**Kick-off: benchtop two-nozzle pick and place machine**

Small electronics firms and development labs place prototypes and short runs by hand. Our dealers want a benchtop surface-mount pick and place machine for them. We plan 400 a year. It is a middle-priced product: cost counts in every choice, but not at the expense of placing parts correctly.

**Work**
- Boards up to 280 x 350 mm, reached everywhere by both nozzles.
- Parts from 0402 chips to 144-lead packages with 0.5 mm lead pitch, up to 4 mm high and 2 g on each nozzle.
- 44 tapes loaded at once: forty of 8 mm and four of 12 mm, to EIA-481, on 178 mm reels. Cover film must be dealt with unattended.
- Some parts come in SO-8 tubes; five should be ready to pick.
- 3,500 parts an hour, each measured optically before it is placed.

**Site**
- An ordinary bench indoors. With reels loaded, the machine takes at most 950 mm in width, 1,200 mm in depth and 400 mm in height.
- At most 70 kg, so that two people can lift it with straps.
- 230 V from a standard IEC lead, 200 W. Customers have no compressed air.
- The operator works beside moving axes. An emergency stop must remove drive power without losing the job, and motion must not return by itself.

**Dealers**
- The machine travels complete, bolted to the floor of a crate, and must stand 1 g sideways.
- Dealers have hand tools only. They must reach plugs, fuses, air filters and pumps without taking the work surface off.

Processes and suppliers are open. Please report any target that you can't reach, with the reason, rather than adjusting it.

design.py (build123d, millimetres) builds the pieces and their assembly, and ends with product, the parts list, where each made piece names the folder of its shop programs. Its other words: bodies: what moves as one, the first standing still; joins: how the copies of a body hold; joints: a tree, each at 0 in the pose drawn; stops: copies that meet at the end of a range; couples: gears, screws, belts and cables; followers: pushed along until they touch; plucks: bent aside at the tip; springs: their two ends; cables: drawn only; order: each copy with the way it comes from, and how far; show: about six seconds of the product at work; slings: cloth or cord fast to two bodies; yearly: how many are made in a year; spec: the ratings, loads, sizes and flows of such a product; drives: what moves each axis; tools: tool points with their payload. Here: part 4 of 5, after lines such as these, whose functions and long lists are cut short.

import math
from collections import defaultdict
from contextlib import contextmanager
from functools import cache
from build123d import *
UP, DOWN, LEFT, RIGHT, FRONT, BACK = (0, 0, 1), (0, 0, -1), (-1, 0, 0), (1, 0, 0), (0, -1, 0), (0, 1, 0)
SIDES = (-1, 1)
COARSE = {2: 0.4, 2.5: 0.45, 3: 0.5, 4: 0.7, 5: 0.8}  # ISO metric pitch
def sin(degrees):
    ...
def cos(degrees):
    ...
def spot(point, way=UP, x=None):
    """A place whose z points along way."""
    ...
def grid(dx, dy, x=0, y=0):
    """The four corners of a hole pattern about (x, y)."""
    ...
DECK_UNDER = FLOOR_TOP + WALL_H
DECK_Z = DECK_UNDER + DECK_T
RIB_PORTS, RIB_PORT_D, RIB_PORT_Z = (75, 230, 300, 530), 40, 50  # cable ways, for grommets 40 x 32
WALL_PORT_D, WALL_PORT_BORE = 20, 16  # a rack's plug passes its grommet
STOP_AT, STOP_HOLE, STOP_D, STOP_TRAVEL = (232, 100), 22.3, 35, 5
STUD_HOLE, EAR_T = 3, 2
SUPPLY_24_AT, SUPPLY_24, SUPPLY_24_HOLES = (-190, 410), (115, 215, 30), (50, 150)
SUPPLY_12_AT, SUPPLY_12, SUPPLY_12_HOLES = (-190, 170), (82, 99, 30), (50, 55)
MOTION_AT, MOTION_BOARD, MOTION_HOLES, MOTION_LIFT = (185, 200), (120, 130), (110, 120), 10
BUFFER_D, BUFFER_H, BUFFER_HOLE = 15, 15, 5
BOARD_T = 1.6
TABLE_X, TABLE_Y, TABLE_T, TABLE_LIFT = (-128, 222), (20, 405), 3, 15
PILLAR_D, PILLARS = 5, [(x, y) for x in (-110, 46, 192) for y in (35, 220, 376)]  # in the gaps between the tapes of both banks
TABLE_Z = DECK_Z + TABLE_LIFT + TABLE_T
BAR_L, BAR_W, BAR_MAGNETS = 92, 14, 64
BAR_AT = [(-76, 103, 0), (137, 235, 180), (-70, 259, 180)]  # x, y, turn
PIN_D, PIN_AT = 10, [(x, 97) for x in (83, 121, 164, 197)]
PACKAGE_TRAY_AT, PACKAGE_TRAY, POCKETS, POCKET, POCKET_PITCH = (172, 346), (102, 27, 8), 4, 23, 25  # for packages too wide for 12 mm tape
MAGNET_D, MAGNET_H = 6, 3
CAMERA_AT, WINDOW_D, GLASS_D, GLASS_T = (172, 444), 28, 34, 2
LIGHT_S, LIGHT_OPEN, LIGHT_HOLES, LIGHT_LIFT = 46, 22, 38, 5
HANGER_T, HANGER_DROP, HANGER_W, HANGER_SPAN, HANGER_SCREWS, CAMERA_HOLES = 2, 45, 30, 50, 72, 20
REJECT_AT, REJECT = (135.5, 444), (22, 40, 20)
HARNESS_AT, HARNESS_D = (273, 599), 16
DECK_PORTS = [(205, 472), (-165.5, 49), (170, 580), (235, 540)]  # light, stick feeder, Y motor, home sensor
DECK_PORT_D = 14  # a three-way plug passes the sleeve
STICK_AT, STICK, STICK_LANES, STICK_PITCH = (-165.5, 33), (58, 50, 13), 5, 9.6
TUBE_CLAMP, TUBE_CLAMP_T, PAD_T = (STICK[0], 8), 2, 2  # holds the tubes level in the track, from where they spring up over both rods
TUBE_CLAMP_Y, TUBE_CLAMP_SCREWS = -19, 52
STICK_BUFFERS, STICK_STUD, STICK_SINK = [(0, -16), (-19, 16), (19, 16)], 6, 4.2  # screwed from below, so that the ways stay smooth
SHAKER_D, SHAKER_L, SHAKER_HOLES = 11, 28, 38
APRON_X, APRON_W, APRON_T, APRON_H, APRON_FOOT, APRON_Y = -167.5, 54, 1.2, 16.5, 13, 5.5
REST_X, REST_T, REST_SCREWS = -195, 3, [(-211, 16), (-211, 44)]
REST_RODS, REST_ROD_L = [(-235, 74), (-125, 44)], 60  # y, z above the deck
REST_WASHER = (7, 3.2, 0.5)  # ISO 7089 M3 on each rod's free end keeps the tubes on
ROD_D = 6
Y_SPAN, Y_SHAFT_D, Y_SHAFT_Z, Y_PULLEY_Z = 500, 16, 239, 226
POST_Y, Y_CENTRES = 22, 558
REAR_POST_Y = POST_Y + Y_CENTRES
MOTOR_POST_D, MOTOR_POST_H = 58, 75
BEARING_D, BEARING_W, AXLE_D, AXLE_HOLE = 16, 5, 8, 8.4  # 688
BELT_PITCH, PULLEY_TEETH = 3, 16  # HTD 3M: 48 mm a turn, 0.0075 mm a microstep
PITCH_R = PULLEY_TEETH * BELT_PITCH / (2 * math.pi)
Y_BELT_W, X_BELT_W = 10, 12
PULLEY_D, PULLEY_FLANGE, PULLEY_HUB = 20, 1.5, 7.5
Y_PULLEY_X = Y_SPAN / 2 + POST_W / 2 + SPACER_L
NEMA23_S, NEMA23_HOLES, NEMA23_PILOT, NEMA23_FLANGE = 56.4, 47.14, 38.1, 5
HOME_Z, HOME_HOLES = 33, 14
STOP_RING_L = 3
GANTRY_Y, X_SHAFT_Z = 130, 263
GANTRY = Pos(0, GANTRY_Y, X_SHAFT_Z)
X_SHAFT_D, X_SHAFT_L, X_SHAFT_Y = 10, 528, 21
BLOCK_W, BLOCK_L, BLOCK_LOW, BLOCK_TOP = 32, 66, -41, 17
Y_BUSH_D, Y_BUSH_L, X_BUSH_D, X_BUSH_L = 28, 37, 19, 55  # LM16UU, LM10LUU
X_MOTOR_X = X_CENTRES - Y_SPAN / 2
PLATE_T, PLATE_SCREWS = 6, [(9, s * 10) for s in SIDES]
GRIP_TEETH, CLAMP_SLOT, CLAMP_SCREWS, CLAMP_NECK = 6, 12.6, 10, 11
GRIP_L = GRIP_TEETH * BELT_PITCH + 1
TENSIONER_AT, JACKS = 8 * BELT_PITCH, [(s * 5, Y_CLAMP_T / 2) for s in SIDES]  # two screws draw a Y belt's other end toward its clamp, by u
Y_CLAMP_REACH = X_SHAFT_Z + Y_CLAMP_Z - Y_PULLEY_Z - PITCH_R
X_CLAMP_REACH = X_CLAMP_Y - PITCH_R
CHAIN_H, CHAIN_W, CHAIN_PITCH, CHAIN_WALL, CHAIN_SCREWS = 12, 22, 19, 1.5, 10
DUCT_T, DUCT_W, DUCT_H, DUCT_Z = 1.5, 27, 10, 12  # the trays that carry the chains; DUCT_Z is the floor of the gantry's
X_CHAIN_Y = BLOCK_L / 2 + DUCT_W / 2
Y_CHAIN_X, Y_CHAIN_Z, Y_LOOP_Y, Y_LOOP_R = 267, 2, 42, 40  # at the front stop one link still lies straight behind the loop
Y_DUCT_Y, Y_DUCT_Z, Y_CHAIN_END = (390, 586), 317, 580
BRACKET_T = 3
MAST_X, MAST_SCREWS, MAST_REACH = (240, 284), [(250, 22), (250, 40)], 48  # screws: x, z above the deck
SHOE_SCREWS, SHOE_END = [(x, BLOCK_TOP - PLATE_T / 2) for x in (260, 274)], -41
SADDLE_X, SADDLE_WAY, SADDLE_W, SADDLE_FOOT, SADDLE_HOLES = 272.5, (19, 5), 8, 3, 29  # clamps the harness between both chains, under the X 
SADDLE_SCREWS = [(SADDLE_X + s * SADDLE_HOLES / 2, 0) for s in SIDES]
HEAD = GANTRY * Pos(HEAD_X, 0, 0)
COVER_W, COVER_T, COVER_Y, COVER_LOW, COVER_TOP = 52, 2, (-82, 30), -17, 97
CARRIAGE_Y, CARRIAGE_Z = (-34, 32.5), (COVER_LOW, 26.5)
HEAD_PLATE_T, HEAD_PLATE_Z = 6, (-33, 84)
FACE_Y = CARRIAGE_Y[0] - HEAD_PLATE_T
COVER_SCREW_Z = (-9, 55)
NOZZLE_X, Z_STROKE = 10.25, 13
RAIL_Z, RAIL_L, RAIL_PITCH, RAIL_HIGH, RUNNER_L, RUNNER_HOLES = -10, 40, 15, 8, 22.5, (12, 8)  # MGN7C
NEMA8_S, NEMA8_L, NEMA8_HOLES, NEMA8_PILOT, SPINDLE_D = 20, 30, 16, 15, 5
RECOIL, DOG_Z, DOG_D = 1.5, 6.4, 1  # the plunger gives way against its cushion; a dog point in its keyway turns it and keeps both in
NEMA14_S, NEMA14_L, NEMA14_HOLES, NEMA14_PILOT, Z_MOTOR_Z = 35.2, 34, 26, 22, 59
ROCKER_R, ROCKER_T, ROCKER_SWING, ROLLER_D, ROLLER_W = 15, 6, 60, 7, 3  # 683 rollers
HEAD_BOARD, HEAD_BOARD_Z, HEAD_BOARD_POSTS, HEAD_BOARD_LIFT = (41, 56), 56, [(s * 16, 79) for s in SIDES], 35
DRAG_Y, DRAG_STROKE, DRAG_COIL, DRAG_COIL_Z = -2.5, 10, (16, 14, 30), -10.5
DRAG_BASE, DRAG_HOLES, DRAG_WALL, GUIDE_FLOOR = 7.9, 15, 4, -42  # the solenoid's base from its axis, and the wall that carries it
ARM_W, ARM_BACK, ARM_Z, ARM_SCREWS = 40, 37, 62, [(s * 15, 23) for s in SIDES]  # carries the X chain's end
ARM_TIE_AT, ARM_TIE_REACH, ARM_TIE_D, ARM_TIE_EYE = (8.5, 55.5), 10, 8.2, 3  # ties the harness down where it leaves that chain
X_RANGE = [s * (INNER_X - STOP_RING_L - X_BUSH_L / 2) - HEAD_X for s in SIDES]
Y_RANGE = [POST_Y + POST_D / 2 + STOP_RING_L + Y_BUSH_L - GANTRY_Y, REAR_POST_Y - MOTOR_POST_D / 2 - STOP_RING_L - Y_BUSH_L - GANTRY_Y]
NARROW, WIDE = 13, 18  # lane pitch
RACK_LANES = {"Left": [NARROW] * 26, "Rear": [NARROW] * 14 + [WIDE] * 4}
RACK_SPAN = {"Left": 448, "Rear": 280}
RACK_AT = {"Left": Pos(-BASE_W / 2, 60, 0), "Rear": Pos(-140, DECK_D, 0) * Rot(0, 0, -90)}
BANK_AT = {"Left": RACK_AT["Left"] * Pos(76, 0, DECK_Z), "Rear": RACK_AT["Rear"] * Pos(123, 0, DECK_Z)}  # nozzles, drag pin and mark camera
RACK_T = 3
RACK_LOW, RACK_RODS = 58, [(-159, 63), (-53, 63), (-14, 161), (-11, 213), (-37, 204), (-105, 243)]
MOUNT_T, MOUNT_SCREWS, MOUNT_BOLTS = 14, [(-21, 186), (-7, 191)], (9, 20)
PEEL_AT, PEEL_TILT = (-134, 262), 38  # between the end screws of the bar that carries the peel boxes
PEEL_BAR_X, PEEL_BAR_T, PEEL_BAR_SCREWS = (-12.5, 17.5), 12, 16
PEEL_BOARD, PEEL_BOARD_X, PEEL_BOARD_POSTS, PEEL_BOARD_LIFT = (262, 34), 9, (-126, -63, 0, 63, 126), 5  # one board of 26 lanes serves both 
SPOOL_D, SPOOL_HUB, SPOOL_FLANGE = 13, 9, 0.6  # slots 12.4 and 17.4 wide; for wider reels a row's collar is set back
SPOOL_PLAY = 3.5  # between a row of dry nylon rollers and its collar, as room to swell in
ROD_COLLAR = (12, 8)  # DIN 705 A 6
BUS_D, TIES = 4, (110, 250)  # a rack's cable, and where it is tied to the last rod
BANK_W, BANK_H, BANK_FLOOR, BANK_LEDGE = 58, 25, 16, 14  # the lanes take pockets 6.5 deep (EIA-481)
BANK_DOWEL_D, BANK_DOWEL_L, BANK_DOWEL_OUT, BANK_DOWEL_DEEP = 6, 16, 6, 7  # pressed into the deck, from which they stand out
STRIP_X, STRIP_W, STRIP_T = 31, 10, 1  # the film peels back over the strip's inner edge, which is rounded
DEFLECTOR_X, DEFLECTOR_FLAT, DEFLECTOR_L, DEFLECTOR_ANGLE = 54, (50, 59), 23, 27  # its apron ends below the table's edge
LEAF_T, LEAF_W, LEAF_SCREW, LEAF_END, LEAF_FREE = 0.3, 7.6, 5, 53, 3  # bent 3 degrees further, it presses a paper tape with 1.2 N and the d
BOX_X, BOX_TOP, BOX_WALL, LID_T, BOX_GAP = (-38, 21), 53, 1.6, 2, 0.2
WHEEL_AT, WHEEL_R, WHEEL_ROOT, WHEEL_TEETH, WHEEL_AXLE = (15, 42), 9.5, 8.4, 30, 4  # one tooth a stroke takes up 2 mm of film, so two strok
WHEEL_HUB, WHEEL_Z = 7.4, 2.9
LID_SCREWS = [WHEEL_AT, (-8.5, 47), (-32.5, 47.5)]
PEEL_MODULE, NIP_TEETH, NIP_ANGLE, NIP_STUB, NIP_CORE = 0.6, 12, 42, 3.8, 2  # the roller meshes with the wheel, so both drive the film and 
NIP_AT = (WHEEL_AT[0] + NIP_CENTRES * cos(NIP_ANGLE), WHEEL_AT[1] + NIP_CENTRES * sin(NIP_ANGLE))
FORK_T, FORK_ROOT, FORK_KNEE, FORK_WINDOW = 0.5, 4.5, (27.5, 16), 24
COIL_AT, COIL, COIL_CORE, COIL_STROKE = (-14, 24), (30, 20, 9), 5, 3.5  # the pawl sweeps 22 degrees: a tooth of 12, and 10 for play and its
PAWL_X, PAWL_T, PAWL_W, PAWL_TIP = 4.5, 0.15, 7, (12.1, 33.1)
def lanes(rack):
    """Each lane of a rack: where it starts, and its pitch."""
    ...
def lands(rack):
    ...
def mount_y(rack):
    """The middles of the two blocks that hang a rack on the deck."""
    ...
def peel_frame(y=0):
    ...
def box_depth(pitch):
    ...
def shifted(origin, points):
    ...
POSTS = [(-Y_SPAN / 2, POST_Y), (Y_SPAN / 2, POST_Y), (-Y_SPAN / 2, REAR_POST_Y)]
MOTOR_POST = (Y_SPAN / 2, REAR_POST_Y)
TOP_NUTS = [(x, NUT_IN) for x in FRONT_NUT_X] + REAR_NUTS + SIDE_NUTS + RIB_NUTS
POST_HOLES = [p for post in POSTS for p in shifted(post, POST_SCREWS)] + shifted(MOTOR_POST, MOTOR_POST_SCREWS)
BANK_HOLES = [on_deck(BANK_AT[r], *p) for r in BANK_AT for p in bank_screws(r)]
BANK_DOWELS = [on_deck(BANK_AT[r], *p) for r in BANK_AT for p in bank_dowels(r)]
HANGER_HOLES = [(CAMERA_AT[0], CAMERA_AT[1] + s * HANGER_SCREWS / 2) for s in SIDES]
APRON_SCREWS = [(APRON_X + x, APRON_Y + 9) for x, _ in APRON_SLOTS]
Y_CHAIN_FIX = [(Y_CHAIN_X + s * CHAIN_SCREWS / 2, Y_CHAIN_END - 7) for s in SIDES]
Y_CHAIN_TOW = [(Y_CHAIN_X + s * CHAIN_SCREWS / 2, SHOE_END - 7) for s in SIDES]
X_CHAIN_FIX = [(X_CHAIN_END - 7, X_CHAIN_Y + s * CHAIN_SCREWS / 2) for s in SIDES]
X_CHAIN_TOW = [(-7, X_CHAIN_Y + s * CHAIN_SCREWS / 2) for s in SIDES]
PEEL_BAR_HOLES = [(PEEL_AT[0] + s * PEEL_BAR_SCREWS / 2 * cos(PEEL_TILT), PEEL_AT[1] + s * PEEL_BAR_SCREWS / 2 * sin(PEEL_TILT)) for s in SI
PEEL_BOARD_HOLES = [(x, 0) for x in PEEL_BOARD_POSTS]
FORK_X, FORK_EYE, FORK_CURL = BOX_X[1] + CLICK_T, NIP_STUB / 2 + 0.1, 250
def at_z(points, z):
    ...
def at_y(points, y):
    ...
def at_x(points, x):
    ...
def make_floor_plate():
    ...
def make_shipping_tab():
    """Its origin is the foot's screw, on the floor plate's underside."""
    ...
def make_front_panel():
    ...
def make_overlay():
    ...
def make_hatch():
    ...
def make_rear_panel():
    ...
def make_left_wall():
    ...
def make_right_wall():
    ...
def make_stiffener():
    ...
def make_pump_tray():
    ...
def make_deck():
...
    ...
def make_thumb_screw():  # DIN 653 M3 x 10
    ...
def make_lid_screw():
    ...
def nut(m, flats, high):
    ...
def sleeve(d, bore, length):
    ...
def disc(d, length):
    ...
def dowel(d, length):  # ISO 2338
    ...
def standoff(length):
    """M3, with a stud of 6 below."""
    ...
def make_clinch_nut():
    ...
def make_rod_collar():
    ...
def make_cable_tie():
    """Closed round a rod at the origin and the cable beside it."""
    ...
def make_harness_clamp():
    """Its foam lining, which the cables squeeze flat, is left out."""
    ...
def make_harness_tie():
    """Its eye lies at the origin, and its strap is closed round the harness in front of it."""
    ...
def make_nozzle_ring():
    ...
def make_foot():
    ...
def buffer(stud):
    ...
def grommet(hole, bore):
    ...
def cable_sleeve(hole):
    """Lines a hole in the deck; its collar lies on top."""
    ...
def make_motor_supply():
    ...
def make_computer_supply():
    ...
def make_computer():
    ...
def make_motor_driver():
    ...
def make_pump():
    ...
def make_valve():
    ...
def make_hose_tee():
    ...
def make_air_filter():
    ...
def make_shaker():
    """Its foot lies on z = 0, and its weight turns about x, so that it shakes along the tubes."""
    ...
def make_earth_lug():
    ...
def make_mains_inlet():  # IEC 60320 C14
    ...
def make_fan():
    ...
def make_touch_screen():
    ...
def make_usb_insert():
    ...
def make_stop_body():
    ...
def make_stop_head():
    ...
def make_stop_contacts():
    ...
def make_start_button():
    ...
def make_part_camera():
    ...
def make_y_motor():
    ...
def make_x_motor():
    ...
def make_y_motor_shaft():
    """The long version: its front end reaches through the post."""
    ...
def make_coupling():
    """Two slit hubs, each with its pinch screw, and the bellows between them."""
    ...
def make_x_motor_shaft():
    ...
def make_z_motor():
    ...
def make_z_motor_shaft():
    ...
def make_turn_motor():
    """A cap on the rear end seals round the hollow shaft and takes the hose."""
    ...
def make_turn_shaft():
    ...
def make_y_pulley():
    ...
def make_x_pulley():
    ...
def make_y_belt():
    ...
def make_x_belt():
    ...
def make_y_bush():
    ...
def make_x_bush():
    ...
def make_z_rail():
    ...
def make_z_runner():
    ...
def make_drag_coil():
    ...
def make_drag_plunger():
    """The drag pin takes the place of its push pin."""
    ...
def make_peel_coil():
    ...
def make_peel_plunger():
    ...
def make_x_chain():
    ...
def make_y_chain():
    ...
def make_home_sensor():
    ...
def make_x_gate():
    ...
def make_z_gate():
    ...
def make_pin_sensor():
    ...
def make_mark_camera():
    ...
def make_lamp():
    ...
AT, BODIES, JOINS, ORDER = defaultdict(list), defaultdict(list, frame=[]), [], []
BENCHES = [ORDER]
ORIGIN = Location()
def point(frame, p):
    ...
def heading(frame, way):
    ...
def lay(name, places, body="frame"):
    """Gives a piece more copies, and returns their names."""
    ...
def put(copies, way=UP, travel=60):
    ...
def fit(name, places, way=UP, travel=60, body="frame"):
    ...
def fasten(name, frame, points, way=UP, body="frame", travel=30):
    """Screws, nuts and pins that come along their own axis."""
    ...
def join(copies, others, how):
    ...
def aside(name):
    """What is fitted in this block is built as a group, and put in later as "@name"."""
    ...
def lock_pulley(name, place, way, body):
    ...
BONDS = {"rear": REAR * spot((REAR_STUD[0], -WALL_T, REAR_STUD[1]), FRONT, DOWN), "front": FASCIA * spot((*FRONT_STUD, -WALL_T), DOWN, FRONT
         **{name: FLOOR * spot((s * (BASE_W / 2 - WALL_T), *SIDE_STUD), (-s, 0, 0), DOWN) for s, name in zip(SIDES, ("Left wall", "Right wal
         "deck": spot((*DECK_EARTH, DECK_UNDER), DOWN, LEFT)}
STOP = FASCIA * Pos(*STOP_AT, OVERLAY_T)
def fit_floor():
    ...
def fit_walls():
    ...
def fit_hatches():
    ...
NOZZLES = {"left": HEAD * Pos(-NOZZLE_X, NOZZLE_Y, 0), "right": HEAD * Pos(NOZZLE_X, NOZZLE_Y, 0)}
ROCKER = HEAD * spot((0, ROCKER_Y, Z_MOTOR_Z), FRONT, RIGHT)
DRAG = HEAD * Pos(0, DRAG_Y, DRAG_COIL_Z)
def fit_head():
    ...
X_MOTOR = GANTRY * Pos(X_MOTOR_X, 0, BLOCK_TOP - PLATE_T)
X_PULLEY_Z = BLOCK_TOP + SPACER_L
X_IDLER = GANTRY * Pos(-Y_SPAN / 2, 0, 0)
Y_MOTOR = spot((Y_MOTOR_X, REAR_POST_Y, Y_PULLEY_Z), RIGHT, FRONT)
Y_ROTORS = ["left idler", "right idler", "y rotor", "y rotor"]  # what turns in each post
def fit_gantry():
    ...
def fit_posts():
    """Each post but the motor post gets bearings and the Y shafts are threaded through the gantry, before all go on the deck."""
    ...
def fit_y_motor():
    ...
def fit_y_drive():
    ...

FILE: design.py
def fit_y_belts():
    for s in SIDES:
        belt = spot((s * (Y_PULLEY_X + PULLEY_FLANGE + 0.5 + Y_BELT_W / 2) - Y_BELT_W / 2, POST_Y, Y_PULLEY_Z), RIGHT, BACK)
        ORDER.append({"put": lay("Y belt", belt), "in_place": "wound"})
        clamp = spot((s * (Y_SPAN + BLOCK_W) / 2, GANTRY_Y, Y_PULLEY_Z + PITCH_R), (s, 0, 0), (0, s, 0))
        fit("Y belt clamp", clamp, (s, 0, 0), 20, "gantry")
        fasten("Cap screw M3x16", clamp, [(d * CLAMP_SCREWS / 2, Y_CLAMP_REACH, CLAMP_NECK) for d in SIDES], UP, "gantry", 22)
        fit("Belt tensioner", Pos(0, TENSIONER_AT, 0) * clamp, (s, 0, 0), 20, "gantry")
        fasten("Cap screw M3x30", clamp, at_x(JACKS, s * (TENSIONER_AT + GRIP_L / 2)), (s, 0, 0), "gantry", 35)
    sensor = spot((MOTOR_POST[0], REAR_POST_Y - MOTOR_POST_D / 2, DECK_Z + HOME_Z), FRONT, RIGHT)
    fit("Home sensor", sensor, FRONT, 30)
    fasten("Cap screw M3x10", sensor, [(s * HOME_HOLES / 2, 0, 5) for s in SIDES])


def fit_x_drive():
    with aside("x motor"):
        fit("Motor plate", X_MOTOR, body="gantry")
        put(lay("X motor", X_MOTOR, "gantry") + lay("X motor shaft", X_MOTOR * Rot(0, 0, -90), "x rotor"), DOWN, 40)
        fasten("Cap screw M4x10", X_MOTOR, at_z(grid(NEMA23_HOLES, NEMA23_HOLES), -NEMA23_FLANGE), DOWN, "gantry", 60)
        lock_pulley("X pulley", GANTRY * spot((X_MOTOR_X, 0, X_PULLEY_Z), UP, FRONT), UP, "x rotor")
        fit("Chain shoe", GANTRY * Pos(Y_CHAIN_X, 0, 0), FRONT, 30, "gantry")
        fasten("Button screw M3x8", GANTRY, at_y(SHOE_SCREWS, -BLOCK_L / 2 - BRACKET_T), FRONT, "gantry")
    put(["@x motor"], UP, 100)
    fasten("Cap screw M4x12", GANTRY, at_z(shifted((Y_SPAN / 2, 0), PLATE_SCREWS), BLOCK_TOP), UP, "gantry")
    ORDER.append({"put": lay("X belt", X_IDLER * Pos(0, 0, X_PULLEY_Z + PULLEY_HUB + 0.5), "gantry"), "in_place": "wound"})
    clamp = HEAD * Pos(0, PITCH_R, CARRIAGE_Z[1])
    fit("X belt clamp", clamp, UP, 80, "head")
    fasten("Cap screw M3x16", clamp, [(s * CLAMP_SCREWS / 2, X_CLAMP_REACH, CLAMP_NECK) for s in SIDES], UP, "head")


def fit_chains():
    mast = Pos(0, REAR_POST_Y + MOTOR_POST_D / 2, DECK_Z)
    fit("Chain mast", mast, BACK)
    fasten("Button screw M4x8", mast, at_y(MAST_SCREWS, BRACKET_T), BACK)
    fit("Y chain tray", Pos(Y_CHAIN_X, 0, Y_DUCT_Z))
    ORDER.append({"put": lay("Y chain", Pos(Y_CHAIN_X, 0, 0) * Rot(0, 0, 90)), "in_place": "threaded"})
    fasten("Button screw M3x6", ORIGIN, at_z(Y_CHAIN_FIX, Y_DUCT_Z + CHAIN_WALL))
    fasten("Button screw M3x5", GANTRY, at_z(Y_CHAIN_TOW, Y_CHAIN_Z + CHAIN_WALL - CHAIN_H / 2), UP, "gantry")
    ORDER.append({"put": lay("X chain", GANTRY * Pos(0, X_CHAIN_Y, 0), "gantry"), "in_place": "threaded"})
    fasten("Button screw M3x6", GANTRY, at_z(X_CHAIN_FIX, DUCT_Z + CHAIN_WALL), UP, "gantry")
    fasten("Nut M3", GANTRY, at_z(X_CHAIN_FIX, DUCT_Z - DUCT_T), DOWN, "gantry", 10)
    fasten("Button screw M3x5", HEAD, at_z(X_CHAIN_TOW, ARM_Z + CHAIN_WALL), UP, "head")
    fit("Harness clamp", GANTRY * Pos(SADDLE_X, 0, BLOCK_TOP), UP, 30, "gantry")
    fasten("Button screw M3x8", GANTRY, at_z(SADDLE_SCREWS, BLOCK_TOP + SADDLE_FOOT), UP, "gantry")
    fit("Harness tie", HEAD * Pos(*ARM_TIE_AT, ARM_Z), UP, 30, "head")
    fasten("Button screw M3x6", HEAD, at_z([ARM_TIE_AT], ARM_Z + ARM_TIE_EYE), UP, "head")
    fit("Head cover", HEAD, FRONT, 120, "head")
    for s in SIDES:
        fasten("Button screw M3x8", HEAD, [(s * COVER_W / 2, FACE_Y + HEAD_PLATE_T / 2, z) for z in COVER_SCREW_Z], (s, 0, 0), "head")


# ---------------------------------------------------------------- deck
DECK = Pos(0, 0, DECK_Z)
UNDER = Pos(0, 0, DECK_UNDER)
LIGHT = Pos(*CAMERA_AT, DECK_Z + LIGHT_LIFT)
HANGER = UNDER * Pos(*CAMERA_AT)
TRACK = Pos(*STICK_AT, DECK_Z + BUFFER_H)


def fit_bank(rack):
    place = BANK_AT[rack]
    with aside(f"{rack} bank"):
        fit(f"{rack} bank", place)
        leaves = [(0, start + pitch / 2, BANK_FLOOR) for start, pitch in lanes(rack)]
        fit("Tape leaf", [place * Pos(*p) for p in leaves], UP, 20)
        fasten("Button screw M2.5x6", place * Pos(LEAF_SCREW, 0, LEAF_T), leaves)
        fit(f"{rack} strip", place * Pos(STRIP_X, 0, BANK_H), UP, 20)
        fit(f"{rack} deflector", place * Pos(0, 0, BANK_H), UP, 20)
        fasten("Button screw M2.5x6", place, [(x, y, BANK_H + STRIP_T) for x in (STRIP_X, DEFLECTOR_X) for y in lands(rack)])


def fit_deck():
    for rack in BANK_AT:
        fit_bank(rack)
    with aside("stick track"):
        fit("Stick track", TRACK)
        fit("Shaker", TRACK * spot((0, 0, 0), DOWN, RIGHT), DOWN)
        fasten("Cap screw M3x6", TRACK, [(s * SHAKER_HOLES / 2, 0, -EAR_T) for s in SIDES], DOWN)
        fasten("Track buffer", TRACK, at_z(STICK_BUFFERS, 0), DOWN)
    with aside("deck"):
        deck = fit("Deck", UNDER)
        join(fasten("Dowel 6x16", DECK, at_z(BANK_DOWELS, BANK_DOWEL_OUT - BANK_DOWEL_L)), deck, "press")
        join(fit("Camera glass", HANGER, DOWN, 20), deck, "glue")
        with aside("part camera"):
            fit("Camera hanger", HANGER)
            fit("Part camera", HANGER * Pos(0, 0, HANGER_T - HANGER_DROP))
            fasten("Button screw M3x6", HANGER, [(0, s * CAMERA_HOLES / 2, -HANGER_DROP) for s in SIDES], DOWN)
        put(["@part camera"], DOWN)
        fasten("Button screw M3x8", UNDER, at_z(HANGER_HOLES, -HANGER_T), DOWN, travel=60)
        fit("Earth lug", BONDS["deck"], DOWN)
        fasten("Button screw M4x8", BONDS["deck"], [(0, 0, 1)])
        join(fasten("Cable sleeve", DECK, at_z(DECK_PORTS, 0)) + fasten("Harness sleeve", DECK, at_z([HARNESS_AT], 0)), deck, "press")
        for rack in BANK_AT:
            put([f"@{rack} bank"], UP, 40)
        fasten("Cap screw M5x12", UNDER, at_z(BANK_HOLES, 5.5), DOWN)
        fit("Stick apron", DECK * Pos(APRON_X, APRON_Y, 0), FRONT, 30)
        fasten("Button screw M3x8", DECK, at_z(APRON_SCREWS, APRON_T))
        put(["@stick track"], UP, 40)
        fasten("Cap screw M4x10", UNDER, at_z(shifted(STICK_AT, STICK_BUFFERS), STICK_SINK), DOWN)
        put(["@axes"], UP, 120)
        fasten("Cap screw M5x16", UNDER, at_z(POST_HOLES, 5.5), DOWN)
    put(["@deck"], UP, 80)
    fasten("Button screw M4x16", DECK, at_z(TOP_NUTS, 0), travel=200)


def fit_work_area():
    fasten("Board spacer", LIGHT, at_z(grid(LIGHT_HOLES, LIGHT_HOLES), -LIGHT_LIFT))
    fit("Light board", LIGHT)
    fasten("Button screw M3x12", LIGHT, at_z(grid(LIGHT_HOLES, LIGHT_HOLES), BOARD_T))
    fit("Reject tray", DECK * Pos(*REJECT_AT))
    fasten("Countersunk screw M3x10", DECK, [(*REJECT_AT, 3)])
    fasten("Table spacer", DECK, at_z(PILLARS, 0), travel=12)
    table = fit("Table", DECK * Pos(0, 0, TABLE_LIFT), RIGHT, 10)
    fasten("Countersunk screw M3x25", ORIGIN, at_z(PILLARS, TABLE_Z))
    holders = [("Board bar", Pos(x, y, TABLE_Z) * Rot(0, 0, turn), [s * BAR_MAGNETS / 2 for s in SIDES]) for x, y, turn in BAR_AT]
    holders.append(("Package tray", Pos(*PACKAGE_TRAY_AT, TABLE_Z) * Rot(0, 0, 90), [s * BAR_MAGNETS / 2 for s in SIDES]))
    for k, (name, place, magnets) in enumerate(holders + [("Board pin", Pos(x, y, TABLE_Z), [0]) for x, y in PIN_AT]):
        with aside(f"holder {k + 1}"):
            holder = fit(name, place)
            magnets = fit("Magnet", [place * Pos(x, 0, 0) for x in magnets], DOWN, 10)
            join(magnets, holder, "glue")
            join(magnets, table, "magnet")
        put([f"@holder {k + 1}"], FRONT, 15)
    with aside("tube rest"):
        rest = DECK * Pos(REST_X, 0, 0)
        fit("Tube rest", rest)
        fasten("Rest rod", rest, at_x(REST_RODS, 0), RIGHT)
        fasten("Button screw M3x8", rest, at_x(REST_RODS, -REST_T), LEFT)
        fasten("Washer M3", rest, at_x(REST_RODS, REST_ROD_L), RIGHT)
        fasten("Button screw M3x6", rest, at_x(REST_RODS, REST_ROD_L + REST_WASHER[2]), RIGHT)
    put(["@tube rest"], FRONT, 80)
    fasten("Button screw M4x8", DECK, at_z(REST_SCREWS, REST_T))
    clamp = TRACK * Pos(0, TUBE_CLAMP_Y, STICK[2])
    with aside("tube clamp"):
        join(fit("Clamp pad", clamp), fit("Tube clamp", clamp * Pos(0, 0, PAD_T)), "glue")
    put(["@tube clamp"], UP, 20)
    fasten("Thumb screw", clamp, [(s * TUBE_CLAMP_SCREWS / 2, 0, PAD_T + TUBE_CLAMP_T) for s in SIDES])


# ---------------------------------------------------------------- racks
PEELERS = [(rack, RACK_AT[rack] * peel_frame(start + pitch - BOX_GAP / 2), pitch) for rack in RACK_AT for start, pitch in lanes(rack)]
PEEL_PCB = {rack: RACK_AT[rack] * peel_frame() * spot((PEEL_BOARD_X, -PEEL_BAR_T / 2 - PEEL_BOARD_LIFT, -RACK_SPAN[rack] / 2), FRONT, DOWN) for rack in RACK_AT}


def sized(name, pitch):
    return name if pitch == NARROW else "Wide " + name.lower()


def peel_box(k, place, pitch):
    lid, front, depth = heading(place, UP), heading(place, RIGHT), box_depth(pitch)
    coil, middle = place * Pos(*COIL_AT, depth - COIL[2] / 2), place * Pos(0, 0, (pitch - BOX_GAP) / 2)
    with aside(f"solenoid {k}"):
        put(lay("Peel coil", coil) + lay("Peel plunger", coil, f"plunger {k}"), lid)
        fit("Pawl", place * Pos(0, 0, depth - COIL[2] / 2), front, 10, f"plunger {k}")
        fasten("Cap screw M2x4", coil, [(PAWL_X + PAWL_T - COIL_AT[0], 0, 0)], RIGHT, f"plunger {k}", 10)
    with aside(f"peel box {k}"):
        fit(sized("Peel body", pitch), place, lid)
        put([f"@solenoid {k}"], lid, 20)
        fit(sized("Peel wheel", pitch), place * Pos(*WHEEL_AT, WHEEL_Z), lid, 20, f"wheel {k}")
        fit("Peel lid", place * Pos(0, 0, depth), lid, 10)
        fasten("Lid screw", place, at_z(LID_SCREWS, depth + LID_T), travel=10)
    with aside(f"nip {k}"):  # the stubs enter the eyes along their axis, while each arm is sprung aside by 1
        fit(sized("Nip fork", pitch), middle, lid)
        fit(sized("Nip roller", pitch), middle * Pos(*NIP_AT) * Rot(0, 0, NIP_ANGLE), lid, 20, f"nip {k}")


def fit_rack(rack):
    place, span = RACK_AT[rack], RACK_SPAN[rack]
    across, near, mine = heading(place, BACK), heading(place, FRONT), [(k + 1, box, pitch) for k, (r, box, pitch) in enumerate(PEELERS) if r == rack]
    for k, box, pitch in mine:
        peel_box(k, box, pitch)
    with aside(f"{rack} peel bar"):
        bar = place * peel_frame()
        fit(f"{rack} peel bar", bar)
        for k, box, pitch in mine:
            put([f"@peel box {k}"], heading(bar, BACK), 30)
            fit("Click", box * Pos(0, 0, (pitch - BOX_GAP) / 2), heading(bar, RIGHT), 20)
            put([f"@nip {k}"], heading(bar, (cos(NIP_ANGLE), sin(NIP_ANGLE), 0)), 20)
        fasten("Button screw M3x8", bar, [(FORK_X + FORK_T, 0, -start - pitch / 2) for start, pitch in lanes(rack)], RIGHT)
        fasten("Board spacer", PEEL_PCB[rack], at_z(PEEL_BOARD_HOLES, -PEEL_BOARD_LIFT))
        fit("Peeler board", PEEL_PCB[rack], heading(bar, FRONT))
        fasten("Button screw M3x12", PEEL_PCB[rack], at_z(PEEL_BOARD_HOLES, BOARD_T))
    with aside(f"{rack} rack"):
        for plate, face, way, mount in ((0, 0, FRONT, mount_y(rack)[0]), (span - RACK_T, span, BACK, mount_y(rack)[1])):
            if plate:
                y = RACK_T
                for pitch in RACK_LANES[rack]:
                    fasten("Reel roller", place, at_y(RACK_RODS[:2], y), BACK, travel=span - y)
                    if pitch == WIDE:
                        fasten("Roller spacer", place, at_y(RACK_RODS[:2], y + NARROW), BACK, travel=span - y)
                    y += pitch
                collars = [place * spot(p, BACK, DOWN) for p in at_y(RACK_RODS[:2], y + SPOOL_PLAY)]
                fit("Rod collar", collars, across, span - y)
                for collar in collars:
                    fasten("Set screw M4x4", collar, [(ROD_D / 2 + 4, 0, ROD_COLLAR[1] / 2)], RIGHT, travel=10)
                ties = lay("Cable tie", [place * spot((RACK_RODS[-1][0], y, RACK_RODS[-1][1]), FRONT, (cos(PEEL_TILT), 0, sin(PEEL_TILT))) for y in TIES])
                join(ties, rods[-1:], "tie")
                BENCHES[-1].append({"put": ties, "in_place": "tied"})
            else:
                fit("Rack plate", place, near)
                rods = fasten(f"{rack} rod", place, at_y(RACK_RODS, RACK_T), BACK)
                put([f"@{rack} peel bar"], across, 30)
            fit("Rack mount", place * Pos(0, mount, DECK_Z), across, 30)
            if plate:
                fit("Rack plate", place * Pos(0, plate, 0), across, 30)
            fasten("Button screw M3x8", place, at_y(RACK_RODS, face), way)
            fasten("Button screw M4x12", place, at_y(MOUNT_SCREWS, face), way)
            fasten("Button screw M4x8", place, at_y(PEEL_BAR_HOLES, face), way)


def hang_racks():
    for rack, place in RACK_AT.items():
        fit_rack(rack)
        put([f"@{rack} rack"], heading(place, LEFT), 60)
        fasten("Cap screw M4x20", place, [(x, y, DECK_Z + 11) for y in mount_y(rack) for x in MOUNT_BOLTS], travel=22)


fit_floor()
fit_walls()
fit_head()
fit_gantry()
fit_posts()
fit_deck()
fit_y_motor()
hang_racks()
fit_y_drive()
fit_work_area()
fit_y_belts()
fit_x_drive()
fit_chains()
fit_hatches()


def placed(part, name):
    return [at * part for at in AT[name]]


if __name__ == "__main__":
    assembly = Compound(children=[
        *placed(make_floor_plate(), "Floor plate"),  # Floor plate
        *placed(make_shipping_tab(), "Shipping tab"),  # Shipping tab
        *placed(make_foot(), "Foot"),  # Foot
        *placed(make_motor_supply(), "Motor supply"),  # Motor supply
        *placed(make_computer_supply(), "Computer supply"),  # Computer supply
        *placed(make_computer(), "Computer"),  # Computer
        *placed(make_motor_driver(), "Motor driver"),  # Motor driver
        *placed(make_earth_lug(), "Earth lug"),  # Earth lug
        *placed(standoff(MOTION_LIFT), "Standoff M3x10"),  # Standoff M3x10
        *placed(make_motion_board(), "Motion board"),  # Motion board
        *placed(buffer(10), "Rubber buffer"),  # Rubber buffer
        *placed(make_pump_tray(), "Pump tray"),  # Pump tray
        *placed(make_pump(), "Pump"),  # Pump
        *placed(make_valve(), "Valve"),  # Valve
        *placed(make_hose_tee(), "Hose tee"),  # Hose tee
        *placed(make_air_filter(), "Air filter"),  # Air filter
        *placed(make_front_panel(), "Front panel"),  # Front panel
        *placed(make_clinch_nut(), "Clinch nut"),  # Clinch nut
        *placed(dowel(STUD_HOLE, 10), "Stud"),  # Stud
        *placed(dowel(4, 10), "Earth stud"),  # Earth stud
        *placed(nut(4, 7, 3.2), "Nut M4"),  # Nut M4
        *placed(make_overlay(), "Overlay"),  # Overlay
        *placed(make_touch_screen(), "Touch screen"),  # Touch screen
        *placed(make_usb_insert(), "USB insert"),  # USB insert
        *placed(nut(3, 5.5, 2.4), "Nut M3"),  # Nut M3
        *placed(sleeve(*REST_WASHER), "Washer M3"),  # Washer M3
        *placed(make_stop_body(), "Stop body"),  # Stop body
        *placed(make_stop_head(), "Stop head"),  # Stop head
        *placed(sleeve(29, 22, 6), "Stop nut"),  # Stop nut
        *placed(make_stop_contacts(), "Stop contacts"),  # Stop contacts
        *placed(make_start_button(), "Start button"),  # Start button
        *placed(nut(12, 14, 3), "Start nut"),  # Start nut
        *placed(make_rear_panel(), "Rear panel"),  # Rear panel
        *placed(make_mains_inlet(), "Mains inlet"),  # Mains inlet
        *placed(make_fan(), "Fan"),  # Fan
        *placed(grommet(WALL_PORT_D, WALL_PORT_BORE), "Grommet"),  # Grommet
        *placed(make_left_wall(), "Left wall"),  # Left wall
        *placed(make_stiffener(), "Stiffener"),  # Stiffener
        *placed(grommet(RIB_PORT_D, 32), "Large grommet"),  # Large grommet
        *placed(make_right_wall(), "Right wall"),  # Right wall
        *placed(make_hatch(), "Hatch"),  # Hatch
        *placed(make_pin_guide(), "Pin guide"),  # Pin guide
        *placed(make_drag_coil(), "Drag coil"),  # Drag coil
        *placed(make_drag_plunger(), "Drag plunger"),  # Drag plunger
        *placed(make_drag_pin(), "Drag pin"),  # Drag pin
        *placed(sleeve(6, 2.04, 2), "Pin magnet"),  # Pin magnet
        *placed(make_pin_sensor(), "Pin sensor"),  # Pin sensor
        *placed(make_carriage(), "Carriage"),  # Carriage
        *placed(make_x_bush(), "X bush"),  # X bush
        *placed(make_x_gate(), "X gate"),  # X gate
        *placed(dowel(3, 12), "Dowel 3x12"),  # Dowel 3x12
        *placed(make_head_plate(), "Head plate"),  # Head plate
        *placed(dowel(2, 6), "Dowel 2x6"),  # Dowel 2x6
        *placed(make_z_motor(), "Z motor"),  # Z motor
        *placed(make_z_motor_shaft(), "Z motor shaft"),  # Z motor shaft
        *placed(make_rocker(), "Rocker"),  # Rocker
        *placed(sleeve(ROLLER_D, 3, ROLLER_W), "Rocker roller"),  # Rocker roller
        *placed(make_z_gate(), "Z gate"),  # Z gate
        *placed(make_z_rail(), "Z rail"),  # Z rail
        *placed(make_z_runner(), "Z runner"),  # Z runner
        *placed(make_spring_seat(), "Spring seat"),  # Spring seat
        *placed(make_return_spring(), "Return spring"),  # Return spring
        *placed(make_left_slide(), "Left slide"),  # Left slide
        *placed(make_turn_motor(), "Turn motor"),  # Turn motor
        *placed(make_turn_shaft(), "Turn shaft"),  # Turn shaft
        *placed(make_nozzle_holder(), "Nozzle holder"),  # Nozzle holder
        *placed(make_cushion_spring(), "Cushion spring"),  # Cushion spring
        *placed(make_nozzle_plunger(), "Nozzle plunger"),  # Nozzle plunger
        *placed(make_chip_nozzle(), "Chip nozzle"),  # Chip nozzle
        *placed(make_nozzle_ring(), "Nozzle ring"),  # Nozzle ring
        *placed(make_dog_screw(), "Dog screw"),  # Dog screw
        *placed(make_right_slide(), "Right slide"),  # Right slide
        *placed(make_ic_nozzle(), "IC nozzle"),  # IC nozzle
        *placed(make_camera_clip(), "Camera clip"),  # Camera clip
        *placed(make_mark_camera(), "Mark camera"),  # Mark camera
        *placed(standoff(HEAD_BOARD_LIFT), "Standoff M3x35"),  # Standoff M3x35
        *placed(make_head_board(), "Head board"),  # Head board
        *placed(make_lamp(), "Lamp"),  # Lamp
        *placed(make_chain_arm(), "Chain arm"),  # Chain arm
        *placed(make_left_block(), "Left block"),  # Left block
        *placed(make_y_bush(), "Y bush"),  # Y bush
        *placed(sleeve(Y_BUSH_D - 4, Y_SHAFT_D, 1.5), "Bush wiper"),  # Bush wiper
        *placed(make_x_axle(), "X axle"),  # X axle
        *placed(sleeve(BEARING_D, 10.6, BEARING_W), "Bearing outer ring"),  # Bearing outer ring
        *placed(sleeve(10.6, AXLE_D, BEARING_W), "Bearing inner ring"),  # Bearing inner ring
        *placed(make_spacer(), "Spacer"),  # Spacer
        *placed(make_idler_spacer(), "Idler spacer"),  # Idler spacer
        *placed(make_x_pulley(), "X pulley"),  # X pulley
        *placed(make_right_block(), "Right block"),  # Right block
        *placed(make_x_shaft(), "X shaft"),  # X shaft
        *placed(sleeve(X_SHAFT_D + 6, X_SHAFT_D - 0.3, STOP_RING_L), "X stop ring"),  # X stop ring
        *placed(make_scale_bar(), "Scale bar"),  # Scale bar
        *placed(make_x_chain_tray(), "X chain tray"),  # X chain tray
        *placed(make_post(), "Post"),  # Post
        *placed(dowel(4, 16), "Dowel 4x16"),  # Dowel 4x16
        *placed(make_y_axle(), "Y axle"),  # Y axle
        *placed(make_motor_post(), "Motor post"),  # Motor post
        *placed(make_y_shaft(), "Y shaft"),  # Y shaft
        *placed(sleeve(Y_BUSH_D - 1, Y_SHAFT_D - 0.5, STOP_RING_L), "Y stop ring"),  # Y stop ring
        *placed(make_left_bank(), "Left bank"),  # Left bank
        *placed(dowel(BANK_DOWEL_D, BANK_DOWEL_L), "Dowel 6x16"),  # Dowel 6x16
        *placed(make_tape_leaf(), "Tape leaf"),  # Tape leaf
        *placed(make_left_strip(), "Left strip"),  # Left strip
        *placed(make_left_deflector(), "Left deflector"),  # Left deflector
        *placed(make_rear_bank(), "Rear bank"),  # Rear bank
        *placed(make_rear_strip(), "Rear strip"),  # Rear strip
        *placed(make_rear_deflector(), "Rear deflector"),  # Rear deflector
        *placed(make_deck(), "Deck"),  # Deck
        *placed(disc(GLASS_D, GLASS_T), "Camera glass"),  # Camera glass
        *placed(make_camera_hanger(), "Camera hanger"),  # Camera hanger
        *placed(make_part_camera(), "Part camera"),  # Part camera
        *placed(cable_sleeve(DECK_PORT_D), "Cable sleeve"),  # Cable sleeve
        *placed(cable_sleeve(HARNESS_D), "Harness sleeve"),  # Harness sleeve
        *placed(make_y_motor(), "Y motor"),  # Y motor
        *placed(make_y_motor_shaft(), "Y motor shaft"),  # Y motor shaft
        *placed(make_coupling(), "Coupling"),  # Coupling
        *placed(make_cross_shaft(), "Cross shaft"),  # Cross shaft
        *placed(make_y_pulley(), "Y pulley"),  # Y pulley
        *placed(make_peel_coil(), "Peel coil"),  # Peel coil
        *placed(make_peel_plunger(), "Peel plunger"),  # Peel plunger
        *placed(make_pawl(), "Pawl"),  # Pawl
        *placed(make_peel_body(), "Peel body"),  # Peel body
        *placed(make_peel_wheel(), "Peel wheel"),  # Peel wheel
        *placed(make_peel_lid(), "Peel lid"),  # Peel lid
        *placed(make_lid_screw(), "Lid screw"),  # Lid screw
        *placed(make_nip_fork(), "Nip fork"),  # Nip fork
        *placed(make_nip_roller(), "Nip roller"),  # Nip roller
        *placed(make_wide_peel_body(), "Wide peel body"),  # Wide peel body
        *placed(make_wide_peel_wheel(), "Wide peel wheel"),  # Wide peel wheel
        *placed(make_wide_nip_fork(), "Wide nip fork"),  # Wide nip fork
        *placed(make_wide_nip_roller(), "Wide nip roller"),  # Wide nip roller

        *placed(make_left_peel_bar(), "Left peel bar"),  # Left peel bar
        *placed(make_click(), "Click"),  # Click
        *placed(sleeve(6, 3.2, LIGHT_LIFT), "Board spacer"),  # Board spacer
        *placed(make_peeler_board(), "Peeler board"),  # Peeler board
        *placed(make_rack_plate(), "Rack plate"),  # Rack plate
        *placed(make_left_rod(), "Left rod"),  # Left rod
        *placed(make_rack_mount(), "Rack mount"),  # Rack mount
        *placed(make_reel_roller(), "Reel roller"),  # Reel roller
        *placed(sleeve(SPOOL_HUB, ROD_D + 0.2, WIDE - NARROW), "Roller spacer"),  # Roller spacer
        *placed(make_rod_collar(), "Rod collar"),  # Rod collar
        *placed(make_cable_tie(), "Cable tie"),  # Cable tie
        *placed(make_rear_peel_bar(), "Rear peel bar"),  # Rear peel bar
        *placed(make_rear_rod(), "Rear rod"),  # Rear rod
        *placed(make_light_board(), "Light board"),  # Light board
        *placed(make_reject_tray(), "Reject tray"),  # Reject tray
        *placed(sleeve(PILLAR_D, 3.2, TABLE_LIFT), "Table spacer"),  # Table spacer
        *placed(make_table(), "Table"),  # Table
        *placed(make_board_bar(), "Board bar"),  # Board bar
        *placed(disc(MAGNET_D, MAGNET_H), "Magnet"),  # Magnet
        *placed(make_board_pin(), "Board pin"),  # Board pin
        *placed(make_package_tray(), "Package tray"),  # Package tray
        *placed(make_stick_apron(), "Stick apron"),  # Stick apron
        *placed(make_tube_rest(), "Tube rest"),  # Tube rest
        *placed(make_rest_rod(), "Rest rod"),  # Rest rod
        *placed(make_stick_track(), "Stick track"),  # Stick track
        *placed(make_shaker(), "Shaker"),  # Shaker
        *placed(buffer(STICK_STUD), "Track buffer"),  # Track buffer
        *placed(make_clamp_pad(), "Clamp pad"),  # Clamp pad
        *placed(make_tube_clamp(), "Tube clamp"),  # Tube clamp
        *placed(make_thumb_screw(), "Thumb screw"),  # Thumb screw
        *placed(make_y_belt(), "Y belt"),  # Y belt
        *placed(make_y_belt_clamp(), "Y belt clamp"),  # Y belt clamp
        *placed(make_belt_tensioner(), "Belt tensioner"),  # Belt tensioner
        *placed(make_home_sensor(), "Home sensor"),  # Home sensor
        *placed(make_motor_plate(), "Motor plate"),  # Motor plate
        *placed(make_x_motor(), "X motor"),  # X motor
        *placed(make_x_motor_shaft(), "X motor shaft"),  # X motor shaft
        *placed(make_chain_shoe(), "Chain shoe"),  # Chain shoe
        *placed(make_x_belt(), "X belt"),  # X belt
        *placed(make_x_belt_clamp(), "X belt clamp"),  # X belt clamp
        *placed(make_chain_mast(), "Chain mast"),  # Chain mast
        *placed(make_y_chain_tray(), "Y chain tray"),  # Y chain tray
        *placed(make_y_chain(), "Y chain"),  # Y chain
        *placed(make_x_chain(), "X chain"),  # X chain
        *placed(make_harness_clamp(), "Harness clamp"),  # Harness clamp
        *placed(make_harness_tie(), "Harness tie"),  # Harness tie
        *placed(make_head_cover(), "Head cover"),  # Head cover
        *placed(button_screw(2.5, 6), "Button screw M2.5x6"),  # Button screw M2.5x6
        *placed(button_screw(3, 4), "Button screw M3x4"),  # Button screw M3x4
        *placed(button_screw(3, 5), "Button screw M3x5"),  # Button screw M3x5
        *placed(button_screw(3, 6), "Button screw M3x6"),  # Button screw M3x6
        *placed(button_screw(3, 8), "Button screw M3x8"),  # Button screw M3x8
        *placed(button_screw(3, 12), "Button screw M3x12"),  # Button screw M3x12
        *placed(button_screw(4, 6), "Button screw M4x6"),  # Button screw M4x6
        *placed(button_screw(4, 8), "Button screw M4x8"),  # Button screw M4x8
        *placed(button_screw(4, 12), "Button screw M4x12"),  # Button screw M4x12
        *placed(button_screw(4, 16), "Button screw M4x16"),  # Button screw M4x16
        *placed(button_screw(4, 35), "Button screw M4x35"),  # Button screw M4x35
        *placed(cap_screw(2, 4), "Cap screw M2x4"),  # Cap screw M2x4
        *placed(cap_screw(2, 5), "Cap screw M2x5"),  # Cap screw M2x5
        *placed(cap_screw(2, 6), "Cap screw M2x6"),  # Cap screw M2x6
        *placed(cap_screw(2, 8), "Cap screw M2x8"),  # Cap screw M2x8
        *placed(cap_screw(3, 6), "Cap screw M3x6"),  # Cap screw M3x6
        *placed(cap_screw(3, 8), "Cap screw M3x8"),  # Cap screw M3x8
        *placed(cap_screw(3, 10), "Cap screw M3x10"),  # Cap screw M3x10
        *placed(cap_screw(3, 12), "Cap screw M3x12"),  # Cap screw M3x12
        *placed(cap_screw(3, 16), "Cap screw M3x16"),  # Cap screw M3x16
        *placed(cap_screw(3, 25), "Cap screw M3x25"),  # Cap screw M3x25
        *placed(cap_screw(3, 30), "Cap screw M3x30"),  # Cap screw M3x30
        *placed(cap_screw(4, 10), "Cap screw M4x10"),  # Cap screw M4x10
        *placed(cap_screw(4, 12), "Cap screw M4x12"),  # Cap screw M4x12
        *placed(cap_screw(4, 20), "Cap screw M4x20"),  # Cap screw M4x20
        *placed(cap_screw(5, 12), "Cap screw M5x12"),  # Cap screw M5x12
        *placed(cap_screw(5, 16), "Cap screw M5x16"),  # Cap screw M5x16
        *placed(countersunk_screw(3, 10), "Countersunk screw M3x10"),  # Countersunk screw M3x10
        *placed(countersunk_screw(3, 25), "Countersunk screw M3x25"),  # Countersunk screw M3x25
        *placed(set_screw(2, 2), "Set screw M2x2"),  # Set screw M2x2
        *placed(set_screw(3, 3), "Set screw M3x3"),  # Set screw M3x3
        *placed(set_screw(4, 4), "Set screw M4x4"),  # Set screw M4x4
        *placed(set_screw(4, 6), "Set screw M4x6"),  # Set screw M4x6
        *placed(set_screw(4, 16), "Set screw M4x16"),  # Set screw M4x16
    ])


# ================================================================ product
ALU, SHEET_ALU, INOX, STRIP_INOX = "aluminium 6061-T6", "aluminium 5052-H32", "stainless steel 304", "stainless spring steel 301"
MADE = [  # material, finish, pieces
    (ALU, "aluminium", ["Floor plate", "Deck", "Board bar", "Package tray", "Stick track", "Post", "Motor post", "Belt tensioner", "Y belt clamp", "X belt clamp", "Left block", "Right block",
                        "Motor plate", "Carriage", "Head plate", "Left slide", "Right slide", "Spring seat", "Rocker", "Pin guide", "Camera clip", "Rack mount",
                        "Left peel bar", "Rear peel bar", "Left bank", "Rear bank"]),
    (SHEET_ALU, "aluminium", ["Camera hanger", "Scale bar"]),
    ("steel DC01", "white paint", ["Front panel", "Rear panel", "Left wall", "Right wall", "Hatch"]),
    ("galvanised steel DX51D", "zinc steel", ["Stiffener", "Pump tray"]),
    (INOX, "stainless steel", ["Shipping tab", "Stick apron", "Tube rest", "Chain mast", "Y chain tray", "Chain shoe", "X chain tray", "Chain arm", "Rack plate",
                               "Left strip", "Rear strip", "Left deflector", "Rear deflector", "Tube clamp"]),
    ("stainless steel 430", "stainless steel", ["Table"]),
    ("stainless steel 303", "stainless steel", ["Board pin", "Rest rod", "Y axle", "X axle", "Spacer", "Idler spacer", "Left rod", "Rear rod", "Nozzle plunger"]),
    ("stainless steel 420", "stainless steel", ["Chip nozzle", "IC nozzle", "Drag pin"]),
    ("hardened shaft steel", "chrome", ["Y shaft", "X shaft", "Cross shaft"]),
    ("brass C360", "brass", ["Nozzle holder"]),
    ("spring steel", "steel", ["Return spring", "Cushion spring"]),
    (STRIP_INOX, "stainless steel", ["Tape leaf", "Nip fork", "Wide nip fork", "Pawl", "Click"]),
    ("rubber EPDM", "black rubber", ["Clamp pad"]),
    ("PC", "white plastic", ["Overlay"]),
    ("ABS", "white plastic", ["Head cover"]),
    ("PA12", "white plastic", ["Reject tray"]),
    ("acetal (POM)", "white plastic", ["Peel body", "Wide peel body", "Peel lid", "Peel wheel", "Wide peel wheel", "Nip roller", "Wide nip roller"]),
    ("PA6", "white plastic", ["Reel roller"]),
    ("FR4", "green plastic", ["Motion board", "Head board", "Peeler board", "Light board"])]
STANDARD = {"Cap screw": "ISO4762", "Button screw": "ISO7380", "Countersunk screw": "ISO10642", "Set screw": "ISO4026", "Nut": "ISO4032", "Washer": "ISO7089", "Dowel": "ISO2338"}


def thread(m, starts, way, length, male=False, pitch=None):
    return [{"male": male, "d": m, "pitch": pitch or COARSE[m], "from": list(p), "to": list(Vector(p) + Vector(way) * length)} for p in starts]


def unit(name, material, finish, grams, threads=()):
    return {"bought": name, "material": material, "finish": finish, "grams": grams, **({"threads": threads} if threads else {})}


Y_MOTOR_NAME = "closed-loop stepper motor NEMA 23, 1.6 N m, 3 A, with 1000-line encoder, long double shaft 8 x 50 and 8 x 11"
X_MOTOR_NAME = "closed-loop stepper motor NEMA 23, 0.55 N m, 2 A, with 1000-line encoder"
Z_MOTOR_NAME = "stepper motor NEMA 14, 0.18 N m, 0.8 A"
TURN_MOTOR_NAME = "hollow-shaft stepper motor NEMA 8, 0.018 N m, 0.6 A, with rotary air inlet"
RAIL_NAME = "miniature linear guide MGN7C, 40 long"
DRAG_NAME = "pull or push solenoid 24 V, 5 W, frame 30 x 16 x 14, stroke 10, with return spring"
PEEL_NAME = "flat push solenoid 24 V, 24 W at 7 % duty, frame 30 x 20 x 9, stroke 3.5, 5 N at mid-stroke, with return spring"
STOP_NAME = "emergency stop button 22 mm, twist release, 2 NC"
START_NAME = "push button 12 mm, momentary, green, lit 12 V"
BUSH_NAME = "linear ball bush LM16UU"
STEEL, BLACK = "steel", "black plastic"
BOUGHT = {
    "Foot": unit("rubber foot 28 x 13, screw hole M5", "rubber", "black rubber", 8),
    "Rubber buffer": unit("rubber buffer mount 15 x 15 M4, stud 10 mm and tapped hole", "rubber", "black rubber", 7,
                          thread(4, [(0, 0, 0)], DOWN, 10, True) + thread(4, [(0, 0, BUFFER_H)], DOWN, BUFFER_HOLE)),
    "Track buffer": unit("rubber buffer mount 15 x 15 M4, stud 6 mm and tapped hole", "rubber", "black rubber", 6.5,
                         thread(4, [(0, 0, 0)], DOWN, STICK_STUD, True) + thread(4, [(0, 0, BUFFER_H)], DOWN, BUFFER_HOLE)),
    "Thumb screw": unit("flat knurled thumb screw DIN 653 M3 x 10", "stainless steel", "stainless steel", 2.7, thread(3, [(0, 0, 0)], DOWN, 10, True)),
    "Grommet": unit("push-in rubber grommet, hole 20, bore 16", "rubber", "black rubber", 1),
    "Large grommet": unit("push-in rubber grommet, hole 40, bore 32", "rubber", "black rubber", 3),
    "Cable sleeve": unit("rubber cable sleeve with collar, hole 14, bore 12", "rubber", "black rubber", 0.6),
    "Harness sleeve": unit("rubber cable sleeve with collar, hole 16, bore 14", "rubber", "black rubber", 0.7),
    "Cable tie": unit("nylon cable tie 2.5 wide, closed round rod and cable", "PA6", BLACK, 0.15),
    "Harness tie": unit("nylon cable tie 2.5 wide, with a mounting eye for M3", "PA6", BLACK, 0.3),
    "Harness clamp": unit("nylon flat cable clamp 19 x 5, foam lined, for two screws M3", "PA6", BLACK, 0.7),
    "Motor supply": unit("enclosed power supply 230 V to 24 V 200 W, with terminal cover", "aluminium", "aluminium", 660, thread(4, at_z(grid(*SUPPLY_24_HOLES), 0), UP, 5)),
    "Computer supply": unit("enclosed power supply 230 V to 12 V 50 W, with terminal cover", "aluminium", "aluminium", 230, thread(3, at_z(grid(*SUPPLY_12_HOLES), 0), UP, 5)),
    "Computer": unit("fanless box computer 12 V 20 W, 32 GB drive", "aluminium", "dark grey paint", 1100),
    "Motor driver": unit("closed-loop stepper driver 24 V 5 A", "aluminium", "black paint", 280),
    "Earth lug": unit("earth ring terminal M4 with toothed eye", "copper", "tin", 1),
    "Pump": unit("diaphragm air pump 24 V 5 W, -70 kPa", "aluminium", "grey plastic", 110),
    "Valve": unit("3/2 solenoid valve 24 V 2 W", "aluminium", BLACK, 35),
    "Hose tee": unit("barbed tee connector 2.5 for hose 3 x 2", "PP", "white plastic", 0.1),
    "Air filter": unit("vacuum filter with pressure sensor 5 V", "PC", "grey plastic", 12),
    "Mains inlet": unit("IEC appliance inlet C14 with filter, two-pole switch and slow 4 A fuse, 230 V", "PA6", BLACK, 35),
    "Fan": unit("axial fan 60 x 60 x 25, 24 V 2 W", "PBT", BLACK, 55),
    "Touch screen": unit("8 inch touch screen 12 V 5 W, open frame", "glass", "black paint", 520),
    "USB insert": unit("twin USB-A panel socket", "ABS", "dark grey plastic", 22),
    "Stop body": unit(STOP_NAME, "PA6", "grey plastic", 12, thread(22, [(0, 0, 0)], DOWN, 13, True, 1.5)),
    "Stop head": unit(STOP_NAME, "PA6", "#c8323c plastic", 18),
    "Stop nut": unit(STOP_NAME, "PA6", BLACK, 2, thread(22, [(0, 0, 0)], UP, 6, False, 1.5)),
    "Stop contacts": unit(STOP_NAME, "PA6", BLACK, 30),
    "Start button": unit(START_NAME, "PC", "#18c030 plastic", 4, thread(12, [(0, 0, 0)], DOWN, 12, True, 0.75)),
    "Start nut": unit(START_NAME, "brass", "nickel", 1.4, thread(12, [(0, 0, 0)], UP, 3, False, 0.75)),
    "Part camera": unit("USB camera 5 V 1 W with lens", "aluminium", "black paint", 35, thread(3, [(0, s * CAMERA_HOLES / 2, 0) for s in SIDES], UP, 5)),
    "Mark camera": unit("USB barrel camera 5 V 1 W with lens and ring light", "aluminium", "black paint", 5),
    "Camera glass": unit("glass disc 34 x 2", "glass", "clear", 4.5),
    "Shaker": unit("enclosed vibration motor 24 V 2 W, 4 N at 7000 rpm, 11 x 28, with foot", STEEL, "nickel", 16),
    "Y motor": unit(Y_MOTOR_NAME, STEEL, "black paint", 950),
    "Y motor shaft": unit(Y_MOTOR_NAME, STEEL, STEEL, 55),
    "X motor": unit(X_MOTOR_NAME, STEEL, "black paint", 560),
    "X motor shaft": unit(X_MOTOR_NAME, STEEL, STEEL, 28),
    "Z motor": unit(Z_MOTOR_NAME, STEEL, "black paint", 170, thread(3, at_z(grid(NEMA14_HOLES, NEMA14_HOLES), 0), DOWN, 4)),
    "Z motor shaft": unit(Z_MOTOR_NAME, STEEL, STEEL, 7),
    "Turn motor": unit(TURN_MOTOR_NAME, STEEL, "black paint", 55, thread(2, at_z(grid(NEMA8_HOLES, NEMA8_HOLES), 0), DOWN, 3)),
    "Turn shaft": unit(TURN_MOTOR_NAME, STEEL, STEEL, 5),
    "Y pulley": unit("timing pulley HTD 3M, 16 teeth, 10 mm belt, bore 8", "brass", "brass", 28, thread(4, [(PULLEY_D / 2, 0, PULLEY_HUB / 2)], LEFT, 6)),
    "X pulley": unit("timing pulley HTD 3M, 16 teeth, 12 mm belt, bore 8", "brass", "brass", 30, thread(4, [(PULLEY_D / 2, 0, PULLEY_HUB / 2)], LEFT, 6)),
    "Coupling": unit("bellows coupling 8 x 8, 20 x 26, 2 N m, with clamp hubs", "aluminium", "aluminium", 15),
    "Y belt": unit("open timing belt HTD 3M, 10 wide, 1158 long", "rubber", "black rubber", 28),
    "X belt": unit("open timing belt HTD 3M, 12 wide, 1167 long", "rubber", "black rubber", 34),
    "Y bush": unit(BUSH_NAME, "bearing steel", "ground steel", 69),
    "Bush wiper": unit(BUSH_NAME, "rubber", "black rubber", 0.5),
    "X bush": unit("linear ball bush LM10LUU", "bearing steel", "ground steel", 62),
    "Y stop ring": unit("rubber washer 15.5 x 27 x 3", "rubber", "black rubber", 1),
    "X stop ring": unit("rubber washer 9.7 x 16 x 3", "rubber", "black rubber", 0.5),
    "Z rail": unit(RAIL_NAME, "bearing steel", "ground steel", 9),
    "Z runner": unit(RAIL_NAME, "bearing steel", "ground steel", 10, thread(2, at_z(grid(*RUNNER_HOLES), RAIL_HIGH), DOWN, 2.6)),
    "Drag coil": unit(DRAG_NAME, STEEL, "zinc steel", 24.5, thread(3, [(0, DRAG_BASE, s * DRAG_HOLES / 2) for s in SIDES], FRONT, 2)),
    "Drag plunger": unit(DRAG_NAME, STEEL, STEEL, 6),
    "Pin magnet": unit("ring magnet 6 x 2 x 2, magnetised along, neodymium", "neodymium magnet", "nickel", 0.38),
    "Peel coil": unit(PEEL_NAME, STEEL, "zinc steel", 23),
    "Peel plunger": unit(PEEL_NAME, STEEL, STEEL, 5.7, thread(2, [(PAWL_X - COIL_AT[0], 0, 0)], LEFT, 5)),
    "X chain": unit("cable chain 9 x 19, R27", "PA6", BLACK, 45),
    "Y chain": unit("cable chain 9 x 19, R40", "PA6", BLACK, 48),
    "Home sensor": unit("inductive proximity sensor 24 V, flat, range 5", "PBT", BLACK, 5),
    "X gate": unit("slotted light barrier 3.3 V, open collector, gap 5", "PC", BLACK, 1),
    "Z gate": unit("slotted light barrier 3.3 V, open collector, gap 3.6", "PC", BLACK, 1),
    "Pin sensor": unit("Hall switch module 3.3 V, open drain", "PBT", "#d02038 plastic", 1),
    "Lid screw": unit("countersunk thread-forming screw for plastics 2 x 6", STEEL, "blackened steel", 0.17, thread(2, [(0, 0, -1)], DOWN, 5, True, -0.9)),
    "Standoff M3x10": unit("brass board pillar M3 x 10, with stud", "brass", "brass", 2,
                           thread(3, [(0, 0, 0)], DOWN, 6, True) + thread(3, [(0, 0, 10)], DOWN, 7)),
    "Standoff M3x35": unit("brass board pillar M3 x 35, with stud", "brass", "brass", 7.5,
                           thread(3, [(0, 0, 0)], DOWN, 6, True) + thread(3, [(0, 0, HEAD_BOARD_LIFT)], DOWN, 7)),
    "Board spacer": unit("round spacer M3 x 5, bore 3.2, outside 6, nylon", "PA6", "white plastic", 0.1),
    "Roller spacer": unit("nylon sleeve 9 x 5, bore 6.2", "PA6", "white plastic", 0.2),
    "Rod collar": unit("shaft collar DIN 705 A 6", STEEL, "zinc steel", 5, thread(4, [(ROD_COLLAR[0] / 2, 0, ROD_COLLAR[1] / 2)], LEFT, 3)),
    "Dog screw": unit("set screw with dog point ISO 4028 M2 x 3", "stainless steel", "stainless steel", 0.05, thread(2, [(0, 0, 0)], DOWN, 2.3, True)),
    "Table spacer": unit("aluminium round spacer 5 x 15, bore 3.2", "aluminium", "aluminium", 0.5),
    "Bearing outer ring": {"bought": "BEARING 688"}, "Bearing inner ring": {"bought": "BEARING 688"}, "Rocker roller": {"bought": "BEARING 683"},
    "Clinch nut": {"bought": "CLINCH M4"}, "Stud": {"bought": "STUD M3x10"}, "Earth stud": {"bought": "STUD M4x10"}, "Magnet": {"bought": "MAGNET 6x3"},
    "Nozzle ring": {"bought": "ORING 2.2x0.8"}, "Lamp": {"bought": "LED 3", "finish": "#a0a040 plastic"}}

PIECES = {name: {"folder": name.lower().replace(" ", "_"), "material": material, "finish": finish, **({"flexible": True} if material == STRIP_INOX else {})}
          for material, finish, names in MADE for name in names}
PIECES |= BOUGHT
PIECES |= {name: {"bought": f"{STANDARD[kind]} {size}", "finish": "stainless steel"} for name in AT for kind, _, size in [name.rpartition(" ")] if kind in STANDARD}


def joint(name, kind, on, place, axis, limits=None, moves=None):
    return {"name": name, "type": kind, "on": on, "moves": moves or name, "at": point(place, (0, 0, 0)), "axis": list(axis), **({"range": limits} if limits else {})}


def nth(name, k):
    """The copy of a piece in peel box k; narrow and wide pieces are counted apart."""
    pitches = [pitch for _, _, pitch in PEELERS[:k]]
    return f"{sized(name, pitches[-1])}-{pitches.count(pitches[-1])}"


TURN_PER_MM = 360 / (PULLEY_TEETH * BELT_PITCH)
JOINTS = [
    joint("y", "slide", "frame", GANTRY, BACK, Y_RANGE, "gantry"),
    joint("x", "slide", "gantry", HEAD, RIGHT, X_RANGE, "head"),
    joint("z", "hinge", "head", ROCKER, BACK, [-ROCKER_SWING, ROCKER_SWING], "rocker"),
    *[joint(f"{side} slide", "slide", "head", axis, UP, [-Z_STROKE, 0]) for side, axis in NOZZLES.items()],
    *[joint(f"{side} nozzle", "hinge", f"{side} slide", axis, UP, [-180, 180]) for side, axis in NOZZLES.items()],
    *[joint(f"{side} tip", "slide", f"{side} nozzle", axis, UP, [0, RECOIL]) for side, axis in NOZZLES.items()],
    joint("drag pin", "slide", "head", DRAG, UP, [-DRAG_STROKE, 0]),
    joint("y rotor", "hinge", "frame", Y_MOTOR, RIGHT),
    *[joint(name, "hinge", "frame", Pos(*post, Y_PULLEY_Z), RIGHT) for name, post in zip(Y_ROTORS[:2], POSTS)],
    joint("x rotor", "hinge", "gantry", X_MOTOR, UP),
    joint("x idler", "hinge", "gantry", X_IDLER, UP),
    joint("stop button", "slide", "frame", STOP, heading(STOP, UP), [-STOP_TRAVEL, 0])]
COUPLES = [
    {"follows": "y rotor", "drive": "y", "ratio": -TURN_PER_MM, "between": ["Y belt clamp-2", "Y pulley-4"], "belt": "Y belt-2"},
    {"follows": "left idler", "drive": "y rotor", "between": ["Y pulley-1", "Y pulley-3"], "belt": "Y belt-1"},
    {"follows": "right idler", "drive": "y rotor", "between": ["Y pulley-2", "Y pulley-4"], "belt": "Y belt-2"},
    {"follows": "x rotor", "drive": "x", "ratio": -TURN_PER_MM, "between": ["X belt clamp-1", "X pulley-2"], "belt": "X belt-1"},
    {"follows": "x idler", "drive": "x rotor", "between": ["X pulley-1", "X pulley-2"], "belt": "X belt-1"}]
